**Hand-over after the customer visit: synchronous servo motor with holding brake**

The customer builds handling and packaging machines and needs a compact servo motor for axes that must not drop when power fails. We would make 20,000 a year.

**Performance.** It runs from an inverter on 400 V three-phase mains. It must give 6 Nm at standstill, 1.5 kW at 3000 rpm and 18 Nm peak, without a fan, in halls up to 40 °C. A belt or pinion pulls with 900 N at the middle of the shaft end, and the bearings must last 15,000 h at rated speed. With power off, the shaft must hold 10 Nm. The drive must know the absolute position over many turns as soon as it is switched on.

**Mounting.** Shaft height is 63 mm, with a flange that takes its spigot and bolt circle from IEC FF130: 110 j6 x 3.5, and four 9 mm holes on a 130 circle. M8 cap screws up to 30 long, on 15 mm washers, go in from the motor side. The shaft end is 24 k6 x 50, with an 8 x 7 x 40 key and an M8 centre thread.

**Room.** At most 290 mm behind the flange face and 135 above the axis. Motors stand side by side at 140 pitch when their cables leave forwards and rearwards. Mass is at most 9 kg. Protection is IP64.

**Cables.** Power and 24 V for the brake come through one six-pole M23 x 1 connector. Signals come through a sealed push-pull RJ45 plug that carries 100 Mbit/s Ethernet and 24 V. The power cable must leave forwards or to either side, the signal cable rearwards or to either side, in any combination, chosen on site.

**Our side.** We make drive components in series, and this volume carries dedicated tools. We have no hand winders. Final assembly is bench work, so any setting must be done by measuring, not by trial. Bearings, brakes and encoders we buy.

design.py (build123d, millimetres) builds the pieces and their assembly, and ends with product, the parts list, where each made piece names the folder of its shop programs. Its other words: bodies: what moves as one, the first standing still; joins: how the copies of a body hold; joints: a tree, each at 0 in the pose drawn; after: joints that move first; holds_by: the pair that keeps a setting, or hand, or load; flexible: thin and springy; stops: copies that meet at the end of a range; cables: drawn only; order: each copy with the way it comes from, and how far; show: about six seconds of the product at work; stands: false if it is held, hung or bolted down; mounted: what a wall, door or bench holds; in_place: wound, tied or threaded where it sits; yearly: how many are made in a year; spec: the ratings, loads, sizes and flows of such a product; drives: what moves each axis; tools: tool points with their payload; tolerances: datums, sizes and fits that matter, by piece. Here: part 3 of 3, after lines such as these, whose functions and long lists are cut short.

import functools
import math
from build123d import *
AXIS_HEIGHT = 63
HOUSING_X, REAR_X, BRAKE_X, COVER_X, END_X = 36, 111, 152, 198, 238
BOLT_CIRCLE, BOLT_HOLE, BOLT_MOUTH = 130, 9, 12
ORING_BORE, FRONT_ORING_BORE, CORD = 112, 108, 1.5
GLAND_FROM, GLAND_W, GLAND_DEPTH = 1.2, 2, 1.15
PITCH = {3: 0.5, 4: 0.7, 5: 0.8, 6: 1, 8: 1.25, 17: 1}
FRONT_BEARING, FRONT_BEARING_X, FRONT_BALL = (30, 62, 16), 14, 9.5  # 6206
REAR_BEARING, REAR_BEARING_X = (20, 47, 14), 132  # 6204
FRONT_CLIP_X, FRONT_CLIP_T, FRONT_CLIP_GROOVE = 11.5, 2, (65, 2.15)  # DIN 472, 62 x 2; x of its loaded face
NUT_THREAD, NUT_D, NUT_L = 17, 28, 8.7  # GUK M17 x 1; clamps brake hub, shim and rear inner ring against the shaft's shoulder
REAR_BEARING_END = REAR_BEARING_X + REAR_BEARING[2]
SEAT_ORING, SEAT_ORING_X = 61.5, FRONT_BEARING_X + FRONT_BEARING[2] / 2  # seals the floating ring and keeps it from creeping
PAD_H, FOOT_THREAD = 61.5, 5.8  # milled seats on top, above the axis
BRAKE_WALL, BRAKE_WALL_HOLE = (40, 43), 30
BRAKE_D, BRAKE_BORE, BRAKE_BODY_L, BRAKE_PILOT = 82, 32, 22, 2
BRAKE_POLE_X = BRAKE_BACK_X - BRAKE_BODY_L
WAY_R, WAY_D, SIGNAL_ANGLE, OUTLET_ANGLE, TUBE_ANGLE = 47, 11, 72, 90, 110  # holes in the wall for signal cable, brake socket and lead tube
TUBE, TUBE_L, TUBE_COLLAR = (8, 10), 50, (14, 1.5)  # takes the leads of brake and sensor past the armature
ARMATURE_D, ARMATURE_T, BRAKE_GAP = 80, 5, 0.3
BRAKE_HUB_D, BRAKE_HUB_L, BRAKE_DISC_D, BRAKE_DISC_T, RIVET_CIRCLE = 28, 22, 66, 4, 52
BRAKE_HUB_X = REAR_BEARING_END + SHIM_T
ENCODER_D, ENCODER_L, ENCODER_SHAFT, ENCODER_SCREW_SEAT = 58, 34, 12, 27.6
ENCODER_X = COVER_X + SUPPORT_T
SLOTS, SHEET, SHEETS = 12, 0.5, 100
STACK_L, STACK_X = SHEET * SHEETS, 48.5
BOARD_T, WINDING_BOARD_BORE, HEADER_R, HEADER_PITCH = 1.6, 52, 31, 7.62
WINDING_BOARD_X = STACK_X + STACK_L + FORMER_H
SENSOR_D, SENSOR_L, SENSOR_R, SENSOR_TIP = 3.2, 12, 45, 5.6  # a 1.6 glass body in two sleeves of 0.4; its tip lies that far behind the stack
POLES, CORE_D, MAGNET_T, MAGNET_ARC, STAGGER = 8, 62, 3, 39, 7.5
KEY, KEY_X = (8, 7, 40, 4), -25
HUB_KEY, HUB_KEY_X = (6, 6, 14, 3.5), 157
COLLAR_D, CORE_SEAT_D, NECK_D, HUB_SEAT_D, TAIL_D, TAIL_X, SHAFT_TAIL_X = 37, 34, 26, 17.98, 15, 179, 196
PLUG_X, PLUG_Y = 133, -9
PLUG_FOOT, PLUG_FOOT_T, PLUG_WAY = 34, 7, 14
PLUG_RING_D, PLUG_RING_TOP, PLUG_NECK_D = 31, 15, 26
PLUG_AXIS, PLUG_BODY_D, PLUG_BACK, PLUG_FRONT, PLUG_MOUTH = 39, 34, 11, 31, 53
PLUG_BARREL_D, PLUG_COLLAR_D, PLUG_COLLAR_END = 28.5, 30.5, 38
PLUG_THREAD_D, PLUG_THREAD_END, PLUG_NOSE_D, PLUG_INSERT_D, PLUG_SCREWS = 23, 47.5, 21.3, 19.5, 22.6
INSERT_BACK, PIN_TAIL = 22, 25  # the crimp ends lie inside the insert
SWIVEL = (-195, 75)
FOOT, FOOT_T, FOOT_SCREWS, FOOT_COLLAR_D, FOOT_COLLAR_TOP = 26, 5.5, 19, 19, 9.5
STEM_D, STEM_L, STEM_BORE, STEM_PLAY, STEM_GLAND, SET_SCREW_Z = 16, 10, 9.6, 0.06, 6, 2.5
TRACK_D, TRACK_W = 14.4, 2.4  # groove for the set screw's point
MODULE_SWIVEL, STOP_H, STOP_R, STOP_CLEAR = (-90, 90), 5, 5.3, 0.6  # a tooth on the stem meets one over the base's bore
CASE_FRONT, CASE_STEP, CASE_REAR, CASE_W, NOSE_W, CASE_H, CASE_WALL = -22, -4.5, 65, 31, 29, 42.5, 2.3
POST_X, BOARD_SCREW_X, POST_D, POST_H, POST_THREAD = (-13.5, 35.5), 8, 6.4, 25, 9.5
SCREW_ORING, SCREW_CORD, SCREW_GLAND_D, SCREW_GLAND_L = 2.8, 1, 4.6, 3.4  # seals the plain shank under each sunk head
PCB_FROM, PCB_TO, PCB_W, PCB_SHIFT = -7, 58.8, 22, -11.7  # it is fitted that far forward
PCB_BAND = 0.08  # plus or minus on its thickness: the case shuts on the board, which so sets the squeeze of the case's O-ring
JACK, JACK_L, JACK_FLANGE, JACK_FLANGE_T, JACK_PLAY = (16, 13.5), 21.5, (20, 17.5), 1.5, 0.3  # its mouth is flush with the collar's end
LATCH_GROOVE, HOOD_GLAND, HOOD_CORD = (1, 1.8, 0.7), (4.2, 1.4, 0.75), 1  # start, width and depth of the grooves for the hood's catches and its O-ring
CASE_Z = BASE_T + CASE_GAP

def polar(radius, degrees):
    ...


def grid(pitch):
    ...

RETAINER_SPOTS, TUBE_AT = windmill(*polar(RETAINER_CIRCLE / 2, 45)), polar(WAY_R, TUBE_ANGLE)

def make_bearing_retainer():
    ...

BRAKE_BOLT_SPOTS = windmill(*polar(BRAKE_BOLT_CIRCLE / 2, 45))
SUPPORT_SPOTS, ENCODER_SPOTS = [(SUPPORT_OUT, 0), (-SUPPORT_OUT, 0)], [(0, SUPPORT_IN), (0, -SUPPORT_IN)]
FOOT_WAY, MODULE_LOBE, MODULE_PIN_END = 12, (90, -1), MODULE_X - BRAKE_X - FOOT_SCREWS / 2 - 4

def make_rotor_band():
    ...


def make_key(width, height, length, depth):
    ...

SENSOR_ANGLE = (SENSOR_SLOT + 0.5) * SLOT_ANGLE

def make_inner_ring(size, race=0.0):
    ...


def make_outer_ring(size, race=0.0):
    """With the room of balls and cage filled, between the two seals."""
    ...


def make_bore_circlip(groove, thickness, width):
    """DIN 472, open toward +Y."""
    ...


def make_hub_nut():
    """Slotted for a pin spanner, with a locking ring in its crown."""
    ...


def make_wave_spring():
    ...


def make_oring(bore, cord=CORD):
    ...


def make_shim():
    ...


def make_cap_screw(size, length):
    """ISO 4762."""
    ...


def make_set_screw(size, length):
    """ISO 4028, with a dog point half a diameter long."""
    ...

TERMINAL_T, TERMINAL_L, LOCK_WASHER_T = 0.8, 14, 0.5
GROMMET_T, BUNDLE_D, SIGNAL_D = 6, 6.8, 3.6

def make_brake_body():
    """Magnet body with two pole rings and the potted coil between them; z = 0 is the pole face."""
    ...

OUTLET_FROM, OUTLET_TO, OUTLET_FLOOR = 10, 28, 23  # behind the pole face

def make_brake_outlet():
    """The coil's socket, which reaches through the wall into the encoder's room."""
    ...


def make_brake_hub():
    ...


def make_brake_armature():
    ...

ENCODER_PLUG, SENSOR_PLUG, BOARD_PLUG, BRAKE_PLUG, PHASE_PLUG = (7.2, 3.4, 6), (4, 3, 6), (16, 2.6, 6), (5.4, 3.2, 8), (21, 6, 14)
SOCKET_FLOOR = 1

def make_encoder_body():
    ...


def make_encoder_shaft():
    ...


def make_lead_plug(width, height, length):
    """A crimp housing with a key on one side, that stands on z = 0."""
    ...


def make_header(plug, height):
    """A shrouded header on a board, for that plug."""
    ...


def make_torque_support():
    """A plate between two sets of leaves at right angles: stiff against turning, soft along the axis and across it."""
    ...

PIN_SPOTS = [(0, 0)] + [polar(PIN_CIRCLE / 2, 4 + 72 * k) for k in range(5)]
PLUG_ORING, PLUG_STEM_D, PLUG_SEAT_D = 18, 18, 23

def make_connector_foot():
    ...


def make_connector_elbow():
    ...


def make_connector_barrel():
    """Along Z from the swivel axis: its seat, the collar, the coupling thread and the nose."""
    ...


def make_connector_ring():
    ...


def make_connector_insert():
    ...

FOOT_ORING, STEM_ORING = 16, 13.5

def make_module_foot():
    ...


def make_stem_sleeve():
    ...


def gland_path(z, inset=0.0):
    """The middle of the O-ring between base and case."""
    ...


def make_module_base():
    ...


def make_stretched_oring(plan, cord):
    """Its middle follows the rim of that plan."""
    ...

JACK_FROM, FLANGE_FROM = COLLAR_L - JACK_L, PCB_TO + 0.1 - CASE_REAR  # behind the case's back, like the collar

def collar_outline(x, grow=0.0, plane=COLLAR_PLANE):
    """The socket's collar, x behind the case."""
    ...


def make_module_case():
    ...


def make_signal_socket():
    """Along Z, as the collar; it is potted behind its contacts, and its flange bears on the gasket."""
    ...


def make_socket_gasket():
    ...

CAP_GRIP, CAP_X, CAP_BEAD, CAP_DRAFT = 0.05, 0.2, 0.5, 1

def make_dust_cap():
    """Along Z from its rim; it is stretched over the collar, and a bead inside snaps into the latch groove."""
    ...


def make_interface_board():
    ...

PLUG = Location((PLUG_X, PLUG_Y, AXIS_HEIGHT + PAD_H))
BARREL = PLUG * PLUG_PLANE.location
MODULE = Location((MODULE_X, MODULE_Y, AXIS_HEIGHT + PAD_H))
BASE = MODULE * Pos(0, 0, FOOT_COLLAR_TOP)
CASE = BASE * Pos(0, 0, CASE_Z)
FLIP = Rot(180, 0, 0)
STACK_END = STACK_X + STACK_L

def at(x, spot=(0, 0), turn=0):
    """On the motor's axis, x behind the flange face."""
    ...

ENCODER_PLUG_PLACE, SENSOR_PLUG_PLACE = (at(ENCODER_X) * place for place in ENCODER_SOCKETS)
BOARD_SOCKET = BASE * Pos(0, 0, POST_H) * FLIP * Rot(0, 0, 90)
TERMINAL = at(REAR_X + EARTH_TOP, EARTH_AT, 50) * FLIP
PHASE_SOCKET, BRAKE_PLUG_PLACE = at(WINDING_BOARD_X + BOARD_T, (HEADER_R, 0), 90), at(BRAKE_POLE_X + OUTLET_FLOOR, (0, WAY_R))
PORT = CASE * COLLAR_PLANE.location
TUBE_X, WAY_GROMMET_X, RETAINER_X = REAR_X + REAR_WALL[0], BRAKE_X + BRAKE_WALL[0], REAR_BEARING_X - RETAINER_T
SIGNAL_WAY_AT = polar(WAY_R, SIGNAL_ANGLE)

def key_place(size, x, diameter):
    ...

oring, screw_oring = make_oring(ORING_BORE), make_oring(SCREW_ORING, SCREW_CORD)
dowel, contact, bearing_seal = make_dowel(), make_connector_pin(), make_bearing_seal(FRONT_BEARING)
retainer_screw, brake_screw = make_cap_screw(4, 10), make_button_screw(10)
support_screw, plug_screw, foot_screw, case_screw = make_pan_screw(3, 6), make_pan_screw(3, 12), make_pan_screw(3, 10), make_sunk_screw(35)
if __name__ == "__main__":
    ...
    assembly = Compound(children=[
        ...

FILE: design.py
        at(STACK_X) * make_rotor_band(),  # Rotor band-1
        at(FRONT_BEARING_X) * make_inner_ring(FRONT_BEARING, FRONT_BALL),  # Front bearing inner ring-1
        at(FRONT_BEARING_X) * make_outer_ring(FRONT_BEARING, FRONT_BALL),  # Front bearing outer ring-1
        *[place * bearing_seal for place in (at(FRONT_BEARING_X), at(FRONT_BEARING_X + FRONT_BEARING[2]) * FLIP)],  # Front bearing seal
        at(SEAT_ORING_X) * make_oring(SEAT_ORING),  # Bearing O-ring-1
        at(FRONT_CLIP_X) * make_wave_spring(),  # Wave spring-1
        at(FRONT_CLIP_X - FRONT_CLIP_T) * make_bore_circlip(FRONT_CLIP_GROOVE[0], FRONT_CLIP_T, 5.5),  # Front circlip-1
        at(REAR_BEARING_X) * make_inner_ring(REAR_BEARING),  # Rear bearing inner ring-1
        at(REAR_BEARING_X) * make_outer_ring(REAR_BEARING),  # Rear bearing outer ring-1
        at(RETAINER_X) * make_bearing_retainer(),  # Bearing retainer-1
        *[at(RETAINER_X, spot) * FLIP * retainer_screw for spot in RETAINER_SPOTS],  # Retainer screw
        key_place(HUB_KEY, HUB_KEY_X, round(HUB_SEAT_D)) * make_key(*HUB_KEY),  # Hub key-1
        at(BRAKE_HUB_X) * make_brake_hub(),  # Brake hub-1
        at(BRAKE_POLE_X - ARMATURE_T) * make_brake_armature(),  # Brake armature-1
        at(REAR_BEARING_END) * make_shim(),  # Brake shim-1
        at(BRAKE_HUB_X + BRAKE_HUB_L) * make_hub_nut(),  # Hub nut-1
        at(BRAKE_POLE_X) * make_brake_body(),  # Brake body-1
        at(BRAKE_POLE_X) * make_brake_outlet(),  # Brake coil outlet-1
        BRAKE_PLUG_PLACE * make_lead_plug(*BRAKE_PLUG),  # Brake plug-1
        *[at(BRAKE_X + BRAKE_WALL[1], spot) * brake_screw for spot in BRAKE_BOLT_SPOTS],  # Brake screw
        at(COVER_X) * make_torque_support(),  # Torque support-1
        at(ENCODER_X) * make_encoder_body(),  # Encoder body-1
        at(ENCODER_X) * make_encoder_shaft(),  # Encoder shaft-1
        at(ENCODER_X + ENCODER_SCREW_SEAT) * make_cap_screw(5, 50),  # Encoder screw-1
        *[place * support_screw for place in [at(COVER_X, spot) * FLIP for spot in ENCODER_SPOTS] + [at(ENCODER_X, spot) for spot in SUPPORT_SPOTS]],  # Support screw
        ENCODER_PLUG_PLACE * make_lead_plug(*ENCODER_PLUG),  # Encoder plug-1
        SENSOR_PLUG_PLACE * make_lead_plug(*SENSOR_PLUG),  # Sensor plug-1
        PLUG * make_connector_foot(),  # Connector foot-1
        PLUG * make_connector_elbow(),  # Connector elbow-1
        BARREL * make_connector_barrel(),  # Connector barrel-1
        BARREL * Pos(0, 0, PLUG_FRONT + 1.1) * make_connector_ring(),  # Connector ring-1
        BARREL * make_connector_insert(),  # Connector insert-1
        *[BARREL * Pos(*spot) * contact for spot in PIN_SPOTS],  # Connector pin
        PLUG * Pos(0, 0, GLAND_DEPTH / 2) * make_oring(PLUG_ORING),  # Connector O-ring-1
        *[PLUG * Pos(x, y, PLUG_FOOT_T) * plug_screw for x, y in grid(PLUG_SCREWS)],  # Connector screw
        MODULE * make_module_foot(),  # Module foot-1
        MODULE * make_stem_sleeve(),  # Stem sleeve-1
        MODULE * Pos(0, 0, GLAND_DEPTH / 2) * make_oring(FOOT_ORING),  # Foot O-ring-1
        BASE * Pos(0, 0, STEM_GLAND + GLAND_W / 2) * make_oring(STEM_ORING),  # Stem O-ring-1
        *[MODULE * Pos(x, y, FOOT_T) * foot_screw for x, y in grid(FOOT_SCREWS)],  # Foot screw
        BASE * make_module_base(),  # Module base-1
        BASE * Location((0, TRACK_D / 2 + 8, SET_SCREW_Z), (-90, 0, 0)) * make_set_screw(3, 8),  # Set screw-1
        BASE * Pos(0, 0, CASE_Z - GLAND_DEPTH / 2) * make_stretched_oring(gland_path(0), CORD),  # Case O-ring-1
        BASE * Pos(0, 0, POST_H) * make_interface_board(),  # Interface board-1
        BOARD_SOCKET * make_header(BOARD_PLUG, 4.2),  # Board socket-1
        BOARD_SOCKET * Pos(0, 0, SOCKET_FLOOR) * make_lead_plug(*BOARD_PLUG),  # Board plug-1
        BASE * Pos(BOARD_SCREW_X, 0, POST_H) * FLIP * support_screw,  # Board screw-1
        PORT * make_signal_socket(),  # Signal socket-1
        PORT * Pos(0, 0, FLANGE_FROM + JACK_FLANGE_T) * make_socket_gasket(),  # Socket gasket-1
        CASE * make_module_case(),  # Module case-1
        PORT * Pos(0, 0, HOOD_GLAND[0] + HOOD_GLAND[1] / 2) * make_stretched_oring(collar_outline(0, HOOD_CORD / 2 - HOOD_GLAND[2], Plane.XY), HOOD_CORD),  # Collar O-ring-1
        *[BASE * Pos(x, 0, 0) * FLIP * case_screw for x in POST_X],  # Case screw
        *[BASE * Pos(x, 0, SCREW_GLAND_L - 0.7) * screw_oring for x in POST_X],  # Screw O-ring
        PORT * Pos(0, 0, CAP_X) * make_dust_cap(),  # Dust cap-1
    ])


# =============================================================== product
def copies(name, count):
    return [f"{name}-{k + 1}" for k in range(count)]


def world(x, spot=(0, 0)):
    return [x, spot[0], AXIS_HEIGHT + spot[1]]


def made(name, material, finish, **more):
    return {name: {"folder": name.lower().replace(" ", "_"), "material": material, "finish": finish, **more}}


def female(size, start, end):
    return {"male": False, "d": size, "pitch": PITCH[size], "from": list(start), "to": list(end)}


def set_screw(size, length):
    return {"bought": f"dog-point set screw ISO 4028 M{size} x {length}", "material": "steel", "finish": "zinc steel",
            "threads": [{"male": True, "d": size, "pitch": PITCH[size], "from": [0, 0, 0], "to": [0, 0, size / 2 - length]}]}


def grommet(way, bore):
    return {"bought": f"slit strain-relief grommet, hole {way}, bore {bore}", "material": "silicone", "finish": "black rubber"}


PAINT = "#b4b6b8 paint"
A380, SHEET_STEEL = "aluminium A380", "electrical steel M400-50A"
BRAKE = "permanent-magnet holding brake 24 V 0.8 A 13 Nm"
ENCODER = "optical absolute multiturn encoder 58 mm, 2048 periods, 5 V 0.15 A, taper shaft 1:10"
CONNECTOR = "angled swivelling power connector M23 x 1, 6-pole, 630 V 30 A, with friction torque hinge"
FRONT_6206 = "deep-groove ball bearing 6206-2RS 30 x 62 x 16"

STATOR_SHEETS, ROTOR_SHEETS = copies("Stator lamination", SHEETS), copies("Rotor lamination", SHEETS)
COILS, LINERS, WEDGES, MAGNETS = copies("Coil", SLOTS), copies("Slot liner", SLOTS), copies("Slot wedge", SLOTS), copies("Magnet", 2 * POLES)
PINS = copies("Connector pin", len(PIN_SPOTS))
SWIVELLING = ["Connector elbow-1", "Connector barrel-1", "Connector ring-1", "Connector insert-1", *PINS]
MODULE_PARTS = ["Module base-1", "Module case-1", "Case O-ring-1", *copies("Case screw", 2), *copies("Screw O-ring", 2), "Set screw-1", "Interface board-1", "Board screw-1",
                "Board socket-1", "Board plug-1", "Signal socket-1", "Socket gasket-1", "Collar O-ring-1", "Dust cap-1"]
PACKS = {"front pack": ROTOR_SHEETS[:SHEETS // 2], "rear pack": ROTOR_SHEETS[SHEETS // 2:][::-1]}
FRONT_BEARING_PARTS = ["Front bearing inner ring-1", "Front bearing outer ring-1", *copies("Front bearing seal", 2)]
FRONTWARD, REARWARD, UPWARD, DOWNWARD, FAR, NEAR = [-1, 0, 0], [1, 0, 0], [0, 0, 1], [0, 0, -1], [0, 1, 0], [0, -1, 0]


def put(what, way=None, travel=None):
    step = {"put": [what] if isinstance(what, str) else list(what)}
    return step | {"from": way, "travel": travel} if way else step


def direction(place, way=(0, 0, 1)):
    return list((place * Pos(*way)).position - place.position)


def point(place, *local):
    return list((place * Pos(*local)).position)


def lead(diameter, colour, *stops):
    """A cable through stops (place, direction) on the frame, or (place, direction, body)."""
    return {"d": diameter, "finish": f"{colour} plastic", "through": [[body[0] if body else "frame", place, way] for place, way, *body in stops]}


def to_pin(number, angle):
    """At that angle in the bundle, up through the grommet and round the elbow; the length in the stem takes the twist of the swivel."""
    shift, (x, y) = polar(BUNDLE_D / 3, angle), PIN_SPOTS[number]
    return [(point(PLUG, *shift, -GROMMET_T), UPWARD), (point(PLUG, *shift, 2), UPWARD), (point(PLUG, *shift, 24), UPWARD, "connector"),
            (point(BARREL, 0.7 * x, 0.7 * y, 13), direction(BARREL), "connector"), (point(BARREL, x, y, PIN_TAIL - 1), direction(BARREL), "connector")]


def phase_lead(colour, pole, number, angle):
    """Out of the plug's side and a quarter turn round the bearing hub; that length lets it be plugged while the joint is open."""
    x, radius, start = WINDING_BOARD_X + BOARD_T + PHASE_PLUG[2] - 2, 49.3 - 2.6 * pole, (HEADER_R + PHASE_PLUG[1] / 2, pole * HEADER_PITCH)
    round_hub = [(world(x, polar(radius, turn)), [0, *polar(1, turn + 90)]) for turn in (20 + 6 * pole, 55)]
    return lead(2.2, colour, (world(x, start), FAR), *round_hub, (world(x + 3, (4, radius - 6)), NEAR), *to_pin(number, angle))


def in_tube(across, up, *stations):
    """Along the lead tube, that far off its middle."""
    way = REARWARD if stations[1] > stations[0] else FRONTWARD
    return [(world(x, (TUBE_AT[0] + across, TUBE_AT[1] + up)), way) for x in stations]


def brake_lead(colour, aside, number, angle):
    """From its plug in the encoder's room, round a loop and forward through the lead tube."""
    top = BRAKE_POLE_X + OUTLET_FLOOR + BRAKE_PLUG[2]
    return lead(1.4, colour, (world(top, (aside, WAY_R)), REARWARD), (world(top + 8 + aside, (TUBE_AT[0] / 2, WAY_R - 0.8)), NEAR),
                *in_tube(-aside, 1.2, top, TUBE_X - TUBE_COLLAR[1]), *to_pin(number, angle))


def sensor_lead(colour, aside):
    return lead(1, colour, (world(STACK_END + SENSOR_TIP + SENSOR_L, polar(SENSOR_R + aside, SENSOR_ANGLE)), REARWARD), *in_tube(aside, -1.2, TUBE_X - TUBE_COLLAR[1], COVER_X + 14),
                (point(SENSOR_PLUG_PLACE, aside, 0, SENSOR_PLUG[2]), direction(SENSOR_PLUG_PLACE, (0, 0, -1))))


product = {
    "name": "Synchronous servo motor with holding brake and absolute encoder",
    "yearly": 20000,
    "pieces": {
        **made("Front shield", A380, PAINT),
        **made("Stator housing", "aluminium 6063-T6", PAINT),
        **made("Rear shield", A380, PAINT),
        **made("Brake housing", A380, PAINT),
        **made("Encoder cover", A380, PAINT),
        **made("Shaft", "steel C45", "steel"),
        **made("Stator lamination", SHEET_STEEL, "steel"),
        **made("Rotor lamination", SHEET_STEEL, "steel"),
        **made("Balance ring", "aluminium 5052-H32", "aluminium"),
        **made("Coil former", "PBT-GF30 V0", "black plastic"),
        **made("Slot liner", "PET", "white plastic", flexible=True),
        **made("Slot wedge", "PET", "white plastic"),
        **made("Winding board", "FR4", "green plastic"),
        **made("Torque support", "stainless spring steel 301", "stainless steel", flexible=True),

        **made("Bearing retainer", "steel DC01", "zinc steel"),
        **made("Module foot", A380, PAINT),
        **made("Module base", A380, PAINT),
        **made("Module case", A380, PAINT),
        **made("Interface board", "FR4", "green plastic"),
        **made("Socket gasket", "foam", "dark grey rubber"),  # closed-cell, conductive
        **made("Dust cap", "TPE", "#cdd0e0 plastic"),
        **made("Rating plate", "PET", "light grey plastic"),
        "Coil": {"bought": "enamelled copper wire 0.75 mm, class F, 57 turns", "material": "copper", "finish": "copper", "grams": 35},
        "Magnet": {"bought": "NdFeB arc magnet N38UH, R34 x R31 x 25, nickel plated", "material": "NdFeB", "finish": "nickel", "grams": 12},
        "Rotor band": {"bought": "resin-impregnated glass-fibre banding tape", "material": "glass fibre", "finish": "#d9c98f plastic", "grams": 6},
        "Temperature sensor": {"bought": "KTY84-130 temperature sensor, 2 mA, in two sleeves and with double-insulated leads, reinforced insulation to IEC 61800-5-1", "finish": "white plastic"},
        "Shaft key": {"bought": "parallel key DIN 6885 A 8 x 7 x 40", "material": "steel C45", "finish": "steel"},
        "Hub key": {"bought": "parallel key DIN 6885 A 6 x 6 x 14", "material": "steel C45", "finish": "steel"},
        "Front bearing inner ring": {"bought": FRONT_6206, "material": "bearing steel 100Cr6", "finish": "steel", "grams": 65},
        "Front bearing outer ring": {"bought": FRONT_6206, "material": "bearing steel 100Cr6", "finish": "steel", "grams": 130},
        "Front bearing seal": {"bought": FRONT_6206, "finish": "black plastic", "grams": 3},
        "Rear bearing inner ring": {"bought": "BEARING 6204", "grams": 35},  # 2RS, greased for life like the front one
        "Rear bearing outer ring": {"bought": "BEARING 6204", "grams": 72},
        "Wave spring": {"bought": "wave spring washer 61.5 x 52.5 x 0.6 for bearing preload, 4.3 free, 150 N at 2.5", "material": "spring steel", "finish": "blackened steel", "flexible": True},
        "Front circlip": {"bought": "circlip DIN 472 62 x 2", "material": "spring steel", "finish": "blackened steel", "flexible": True},
        "Hub nut": {"bought": "self-locking bearing nut GUK M17 x 1", "material": "steel", "finish": "zinc steel", "threads": [female(NUT_THREAD, (0, 0, 0), (0, 0, NUT_L))]},
        "Brake shim": {"bought": "shim ring DIN 988 18 x 25 x 0.5", "material": "steel", "finish": "steel"},
        "Brake body": {"bought": BRAKE, "material": "steel", "finish": "zinc steel", "grams": 560,
                       "threads": [female(4, (*spot, BRAKE_BODY_L), (*spot, BRAKE_BODY_L - 8)) for spot in BRAKE_BOLT_SPOTS]},
        "Brake coil outlet": {"bought": BRAKE, "material": "PA6", "finish": "black plastic", "grams": 1.5},
        "Brake hub": {"bought": BRAKE, "material": "steel", "finish": "blackened steel", "grams": 150},
        "Brake armature": {"bought": BRAKE, "material": "steel", "finish": "steel", "grams": 170},
        "Encoder body": {"bought": ENCODER, "finish": "aluminium", "grams": 220, "threads": [female(3, (*spot, 0), (*spot, 6.5)) for spot in ENCODER_SPOTS]},
        "Encoder shaft": {"bought": ENCODER, "material": "steel", "finish": "steel", "grams": 30},
        "Encoder plug": {"bought": "keyed crimp plug, 12-pole in two rows, 1 mm, 1 A", "finish": "white plastic"},
        "Brake plug": {"bought": "keyed crimp plug, 2-pole, 2.5 mm, 3 A", "finish": "white plastic"},
        "Phase socket": {"bought": "keyed header, 3-pole, 7.62 mm, 630 V 16 A", "material": "PA6-GF30 V0", "finish": "white plastic"},
        "Phase plug": {"bought": "keyed crimp plug with side entry, 3-pole, 7.62 mm, 630 V 16 A", "material": "PA6-GF30 V0", "finish": "white plastic"},
        "Signal socket": {"bought": "sealed, shielded RJ45 socket with 100BASE-TX transformers and two contacts for 24 V 1 A", "finish": "nickel", "grams": 7},
        "Sensor plug": {"bought": "keyed crimp plug, 2-pole, 1.27 mm, 1 A", "finish": "white plastic"},
        "Board socket": {"bought": "JST GH header BM12B, 12-pole, 1 A", "finish": "white plastic"},
        "Board plug": {"bought": "JST GH crimp plug GHR-12V, 12-pole, 1 A", "finish": "white plastic"},
        "Connector foot": {"bought": CONNECTOR, "material": "zinc", "finish": "#8e9092 paint", "grams": 40},
        "Connector elbow": {"bought": CONNECTOR, "material": "zinc", "finish": "#77797b paint", "grams": 85},
        "Connector barrel": {"bought": CONNECTOR, "material": "brass", "finish": "chrome", "grams": 30,  # its thread takes the coupling nut of the inverter's cable
                             "threads": [{"male": True, "d": PLUG_THREAD_D, "pitch": 1, "from": [0, 0, PLUG_COLLAR_END], "to": [0, 0, PLUG_THREAD_END]}]},
        "Connector ring": {"bought": CONNECTOR, "finish": "black rubber", "grams": 0.5},
        "Connector insert": {"bought": CONNECTOR, "material": "PA6-GF30 V0", "finish": "#6e1418 plastic", "grams": 9},
        "Connector pin": {"bought": CONNECTOR, "material": "brass", "finish": "brass", "grams": 1.2},
        "Earth terminal": {"bought": "ring terminal M4, 1.5 mm2", "material": "copper", "finish": "tin"},
        "Earth lock washer": {"bought": "serrated lock washer DIN 6798 A 4.3", "material": "spring steel", "finish": "zinc steel"},
        "Power grommet": grommet(PLUG_WAY, BUNDLE_D),
        "Signal grommet": grommet(FOOT_WAY, SIGNAL_D),
        "Encoder grommet": grommet(WAY_D, SIGNAL_D),
        "Lead tube": {"bought": "insulating bush with collar, 8 x 10 x 50", "material": "PA6-GF30 V0", "finish": "black plastic"},
        "Stem sleeve": {"bought": "silicone sleeving 9 x 10, cut to length", "material": "silicone", "finish": "black rubber"},
        "Front O-ring": {"bought": "ORING 108x1.5", "material": "rubber FKM"},
        "Joint O-ring": {"bought": "ORING 112x1.5", "material": "rubber FKM"},
        "Bearing O-ring": {"bought": "ORING 61.5x1.5", "material": "rubber FKM"},
        "Connector O-ring": {"bought": "ORING 18x1.5", "material": "rubber FKM"},
        "Foot O-ring": {"bought": "ORING 16x1.5", "material": "rubber FKM"},
        "Stem O-ring": {"bought": "ORING 13.5x1.5"},
        "Screw O-ring": {"bought": "ORING 2.8x1"},
        "Case O-ring": {"bought": "O-ring seal NBR 70, 65 x 1.5", "material": "rubber NBR", "finish": "black rubber"},
        "Collar O-ring": {"bought": "O-ring seal NBR 70, 24 x 1", "material": "rubber NBR", "finish": "black rubber"},
        "Dowel": {"bought": "ISO2338 3x10"},
        "Tie screw": {"bought": "ISO4762 M6x130", "finish": "zinc steel"},
        "Earth screw": {"bought": "ISO7045 M4x8"},
        # the screws below have a locking patch on the thread
        "Housing screw": {"bought": "ISO4762 M5x40", "finish": "zinc steel"},
        "Cover screw": {"bought": "ISO4762 M5x45", "finish": "zinc steel"},
        "Connector screw": {"bought": "ISO7045 M3x12", "finish": "zinc steel"},
        "Foot screw": {"bought": "ISO7045 M3x10", "finish": "zinc steel"},
        "Case screw": {"bought": "ISO10642 M3x35"},
        "Brake screw": {"bought": "ISO7380 M4x10"},
        "Retainer screw": {"bought": "ISO4762 M4x10"},
        "Encoder screw": {"bought": "ISO4762 M5x50"},
        "Support screw": {"bought": "ISO7045 M3x6"},
        "Board screw": {"bought": "ISO7045 M3x6"},
        "Set screw": set_screw(3, 8),
    },
    "bodies": {
        "frame": ["Front shield-1"],
        "rotor": ["Shaft-1", "Shaft key-1", *ROTOR_SHEETS, *copies("Balance ring", 2), *MAGNETS, "Rotor band-1", "Front bearing inner ring-1", "Rear bearing inner ring-1",
                  "Hub key-1", "Brake hub-1", "Brake shim-1", "Hub nut-1", "Encoder shaft-1", "Encoder screw-1"],
        "armature": ["Brake armature-1"],
        "connector": SWIVELLING,
        "module": MODULE_PARTS,
    },
    "joins": [
        *[[a, b, "glue"] for sheets in (STATOR_SHEETS, *PACKS.values()) for a, b in zip(sheets, sheets[1:])],  # bonding varnish
        *[[sheet, "Stator housing-1", "press"] for sheet in STATOR_SHEETS],
        *[[piece, "Shaft-1", "press"] for piece in (*ROTOR_SHEETS, *copies("Balance ring", 2), "Front bearing inner ring-1", "Rear bearing inner ring-1")],
        *[[key, "Shaft-1", "press"] for key in ("Shaft key-1", "Hub key-1")],  # h9 in N9, a push fit, drawn at nominal size
        *[[magnet, ROTOR_SHEETS[SHEETS // 4 + k // POLES * SHEETS // 2], "glue"] for k, magnet in enumerate(MAGNETS)],  # to every sheet of its row
        *[["Rotor band-1", magnet, "glue"] for magnet in MAGNETS],
        # the impregnating resin bonds the winding and its insulation
        ["Coil former-1", STATOR_SHEETS[0], "glue"], ["Coil former-2", STATOR_SHEETS[-1], "glue"],
        *[[piece, coil, "glue"] for piece, coil in zip(LINERS, COILS)],
        *[[piece, coil, "glue"] for piece, coil in zip(WEDGES, COILS)],
        *[[coil, "Coil former-2", "glue"] for coil in COILS],
        ["Temperature sensor-1", "Winding board-1", "glue"],
        *[[coil, "Winding board-1", "solder"] for coil in COILS],
        # m6 in H7 is only a light drive fit; the shut joint keeps each dowel in
        ["Dowel-1", "Stator housing-1", "press"], ["Dowel-2", "Stator housing-1", "press"], ["Dowel-3", "Rear shield-1", "press"], ["Dowel-4", "Brake housing-1", "press"],
        # the five plugs latch in their sockets
        ["Encoder plug-1", "Encoder body-1", "press"], ["Sensor plug-1", "Encoder body-1", "press"], ["Brake plug-1", "Brake coil outlet-1", "press"],
        ["Phase plug-1", "Phase socket-1", "press"], ["Board plug-1", "Board socket-1", "press"],
        ["Phase socket-1", "Winding board-1", "solder"], ["Board socket-1", "Interface board-1", "solder"], ["Signal socket-1", "Interface board-1", "solder"],
        ["Power grommet-1", "Rear shield-1", "press"], ["Lead tube-1", "Rear shield-1", "press"],
        ["Signal grommet-1", "Brake housing-1", "press"], ["Encoder grommet-1", "Brake housing-1", "press"], ["Stem sleeve-1", "Module foot-1", "press"],
        ["Dust cap-1", "Module case-1", "snap"],
        ["Rating plate-1", "Stator housing-1", "glue"],
    ],
    "joints": [
        {"name": "shaft", "type": "hinge", "on": "frame", "moves": "rotor", "at": world(0), "axis": REARWARD, "after": {"brake": BRAKE_GAP}},
        {"name": "brake", "type": "slide", "on": "rotor", "moves": "armature", "at": world(BRAKE_POLE_X), "axis": FRONTWARD, "range": [0, BRAKE_GAP],
         "holds_by": "load"},  # the unit's own magnet draws it on; its coil cancels the field, and its flat spring draws it back
        {"name": "swivel", "type": "hinge", "on": "frame", "moves": "connector", "at": [PLUG_X, PLUG_Y, AXIS_HEIGHT + PAD_H + PLUG_RING_TOP], "axis": UPWARD, "range": list(SWIVEL),
         "holds_by": ["Connector foot-1", "Connector elbow-1"]},
        {"name": "module", "type": "hinge", "on": "frame", "moves": "module", "at": point(BASE, 0, 0, 0), "axis": UPWARD, "range": list(MODULE_SWIVEL),
         "holds_by": ["Set screw-1", "Module foot-1"]},  # the screw is eased to turn it
    ],
    "stops": [
        {"joint": "brake", "at": 0, "between": ["Brake armature-1", "Brake body-1"]},
        {"joint": "brake", "at": BRAKE_GAP, "between": ["Brake armature-1", "Brake hub-1"]},
        *[{"joint": "swivel", "at": end, "between": ["Connector elbow-1", "Connector foot-1"]} for end in SWIVEL],
        *[{"joint": "module", "at": end, "between": ["Module base-1", "Module foot-1"]} for end in MODULE_SWIVEL],
    ],
    "drives": [
        {"joint": "shaft", "by": ["Coil-1", "Magnet-1"], "rated": 4.7, "peak": 18, "speed": 3000 * 6, "brake": True},
    ],
    "tools": [{"on": "Shaft-1", "at": world(KEY_X), "payload_kg": 90}],
    # Inverter (in its cabinet): 3 x 400 V, 4.5 A at stall, 15 A peak -> pins U, V, W -> three 1.5 mm2 leads -> phase plug -> winding board -> coils, in star.
    # Earth: middle pin PE -> 1.5 mm2 lead -> ring terminal on its own screw in the rear shield.
    # Brake output of the inverter: 24 V, 0.8 A -> two pins -> lead tube -> brake plug. The cabinet's stop circuit drops this and the phases.
    # Signal port of the inverter: 100 Mbit/s and 24 V, 0.1 A -> RJ45 -> interface board, which makes 3.3 V for itself and 5 V, 0.15 A for the encoder -> twelve-core cable.
    # Temperature sensor: 2 mA from the interface board, through two of those cores, the encoder's second socket and the lead tube.
    "cables": [
        phase_lead("black", -1, 2, 120),
        phase_lead("brown", 0, 3, 180),
        phase_lead("grey", 1, 4, 240),
        lead(2.2, "green", (point(TERMINAL, TERMINAL_L, 0, 2), direction(TERMINAL, (1, 0, 0))), *to_pin(0, 300)),  # green and yellow
        brake_lead("red", -1.2, 1, 60),
        brake_lead("blue", 1.2, 5, 0),
        sensor_lead("white", -0.6),
        sensor_lead("brown", 0.6),
        lead(SIGNAL_D, "grey", (point(ENCODER_PLUG_PLACE, 0, 0, ENCODER_PLUG[2]), direction(ENCODER_PLUG_PLACE)), (world(COVER_X + 11, SIGNAL_WAY_AT), FRONTWARD),
             (world(WAY_GROMMET_X, SIGNAL_WAY_AT), FRONTWARD), (point(MODULE, 0, 0, -GROMMET_T), UPWARD), (point(MODULE, 0, 0, FOOT_T), UPWARD),
             (point(BOARD_SOCKET, 0, 0, SOCKET_FLOOR + BOARD_PLUG[2]), UPWARD, "module")),  # the length in the stem takes the twist
    ],
    "order": [
        {"group": "stator", "steps": [
            put(STATOR_SHEETS[0]),
            *[put(sheet, REARWARD, 10) for sheet in STATOR_SHEETS[1:]],
            put("Coil former-1", FRONTWARD, 15),
            put("Coil former-2", REARWARD, 15),
            put(LINERS, REARWARD, 70),
            {"put": COILS, "in_place": "wound"},
            put(WEDGES, FRONTWARD, 70),
            put("Winding board-1", REARWARD, 15),
            put("Phase socket-1", REARWARD, 10),
            put("Temperature sensor-1", REARWARD, 20)]},
        *[{"group": name, "steps": [put(sheets[0]), *[put(sheet, REARWARD, 10) for sheet in sheets[1:]]]} for name, sheets in PACKS.items()],
        {"group": "rotor", "steps": [
            put("Shaft-1"),
            *[put(piece, REARWARD, 160) for piece in ("Balance ring-1", "@front pack", "@rear pack", "Balance ring-2")],
            *[put(magnet, [0, *polar(1, (k % POLES) * 360 / POLES + (STAGGER if k >= POLES else -STAGGER) / 2)], 15) for k, magnet in enumerate(MAGNETS)],
            {"put": ["Rotor band-1"], "in_place": "wound"},
            put(FRONT_BEARING_PARTS, FRONTWARD, 90)]},
        {"group": "drive end", "steps": [
            put("Front shield-1"),
            put("Bearing O-ring-1", REARWARD, 20),
            put("@rotor", REARWARD, 95),
            put("Wave spring-1", FRONTWARD, 70),
            put("Front circlip-1", FRONTWARD, 70)]},
        # the power harness is laid in the open shield, and its pins click into the connector before that is screwed on
        {"group": "rear shield", "steps": [
            put("Rear shield-1"),
            put("Lead tube-1", FRONTWARD, 90),
            put(["Rear bearing inner ring-1", "Rear bearing outer ring-1"], FRONTWARD, 45),
            put("Bearing retainer-1", FRONTWARD, 30),
            put(copies("Retainer screw", 4), FRONTWARD, 40),
            put("Earth terminal-1", FRONTWARD, 30),
            put("Earth lock washer-1", FRONTWARD, 30),
            put("Earth screw-1", FRONTWARD, 40),
            put("Power grommet-1", UPWARD, 10),
            put("Connector O-ring-1", UPWARD, 10),
            put(["Connector foot-1", *SWIVELLING], UPWARD, 65),
            put(copies("Connector screw", 4), UPWARD, 65),
            put(["Dowel-3", "Joint O-ring-2"], REARWARD, 15)]},
        {"group": "encoder", "steps": [
            put(["Encoder body-1", "Encoder shaft-1"]),
            put("Torque support-1", FRONTWARD, 20),
            put(["Support screw-1", "Support screw-2"], FRONTWARD, 25)]},
        {"group": "board", "steps": [
            put("Interface board-1"),
            put("Board socket-1", DOWNWARD, 8),
            put("Signal socket-1", UPWARD, 20),
            put("Socket gasket-1", REARWARD, 20)]},
        {"group": "base", "steps": [
            put("Module base-1"),
            put("Case O-ring-1", UPWARD, 30)]},
        # the board goes up into the case, and then back, until its socket fills the collar
        {"group": "module", "steps": [
            put("Module case-1"),
            {"put": ["@board"], "path": [[PCB_SHIFT, 0, 0], [0, 0, -CASE_H]]},
            put("Board screw-1", DOWNWARD, 30),
            put("Board plug-1", DOWNWARD, 25),
            put("@base", DOWNWARD, 30),
            put(copies("Screw O-ring", 2), DOWNWARD, 8),
            put(copies("Case screw", 2), DOWNWARD, 40),
            put("Collar O-ring-1", REARWARD, 10)]},
        # the finished signal cable goes through stem and wall while this housing is open and empty; the slit grommets follow it
        {"group": "brake housing", "steps": [
            put("Brake housing-1"),
            put("Foot O-ring-1", UPWARD, 10),
            put("Module foot-1", UPWARD, 10),
            put(copies("Foot screw", 4), UPWARD, 30),
            put("Stem sleeve-1", UPWARD, 30),
            put("Stem O-ring-1", UPWARD, 15),
            put("@module", UPWARD, 20),
            put("Set screw-1", FAR, 15),
            {"put": ["Signal grommet-1"], "path": [[0, 0, -20], [-45, 0, 0]]},
            put("Encoder grommet-1", REARWARD, 15),
            put(["Brake body-1", "Brake coil outlet-1"], FRONTWARD, 55),
            put(copies("Brake screw", 4), REARWARD, 25),
            put(["Dowel-4", "Joint O-ring-3"], REARWARD, 15)]},
        put("Stator housing-1"),
        put("@stator", REARWARD, 85),
        put(["Dowel-1", "Front O-ring-1"], FRONTWARD, 15),
        put(["Dowel-2", "Joint O-ring-1"], REARWARD, 15),
        put("Phase plug-1", REARWARD, 20),
        put("@rear shield", REARWARD, 50),
        # the rotor is held at both ends before its magnets reach the stack: by a pilot sleeve on its tail in the rear bearing, and by rods in the tie screws' holes
        put("@drive end", FRONTWARD, 175),
        put(copies("Tie screw", 4), REARWARD, 155),
        put("Brake shim-1", REARWARD, 55),
        {"put": ["Hub key-1"], "path": [[0, 0, 8], [55, 0, 0]]},
        put(["Brake hub-1", "Brake armature-1"], REARWARD, 55),
        put("Hub nut-1", REARWARD, 35),
        put("@brake housing", REARWARD, 50),
        put(copies("Housing screw", 4), REARWARD, 65),
        put("@encoder", REARWARD, 25),
        put("Encoder screw-1", REARWARD, 60),
        put(["Support screw-3", "Support screw-4"], REARWARD, 45),
        put("Brake plug-1", REARWARD, 15),
        put("Encoder plug-1", direction(ENCODER_PLUG_PLACE), 8),
        put("Sensor plug-1", direction(SENSOR_PLUG_PLACE), 8),
        put("Encoder cover-1", REARWARD, 45),
        put(copies("Cover screw", 4), REARWARD, 80),
        put("Shaft key-1", UPWARD, 10),
        put("Rating plate-1", FAR, 10),
        put("Dust cap-1", REARWARD, 15),
    ],
    "show": [
        {"move": {"swivel": -90, "module": 90}, "seconds": 0.8},
        {"move": {"brake": BRAKE_GAP}, "seconds": 0.2},
        {"move": {"shaft": 1080}, "seconds": 2, "steady": True},
        {"move": {"shaft": 990}, "seconds": 0.5},
        {"move": {"shaft": 0}, "seconds": 1.5},
        {"move": {"brake": 0}, "seconds": 0.2},
        {"move": {"swivel": 0, "module": 0}, "seconds": 0.8},
    ],
    "tolerances": {"Interface board": {"datums": [[POST_X[1], POST_D / 2, 0]], "features": [{"at": [POST_X[1], POST_D / 2, BOARD_T], "place": PCB_BAND}]}},
    "stands": False,
    "mounted": ["Front shield-1"],
    "spec": {
        "grams": 8000, "volts": 400, "watts": 1500, "ip": 64,
        "mates": [["Front shield-1", f"PCD {BOLT_CIRCLE}"], ["Connector barrel-1", f"M{PLUG_THREAD_D}x1"]],
        "loads": [{"joint": "shaft", "newton_metres": 18}, {"on": "Shaft-1", "newtons": 900, "way": DOWNWARD, "at": world(KEY_X)}],
    },
}
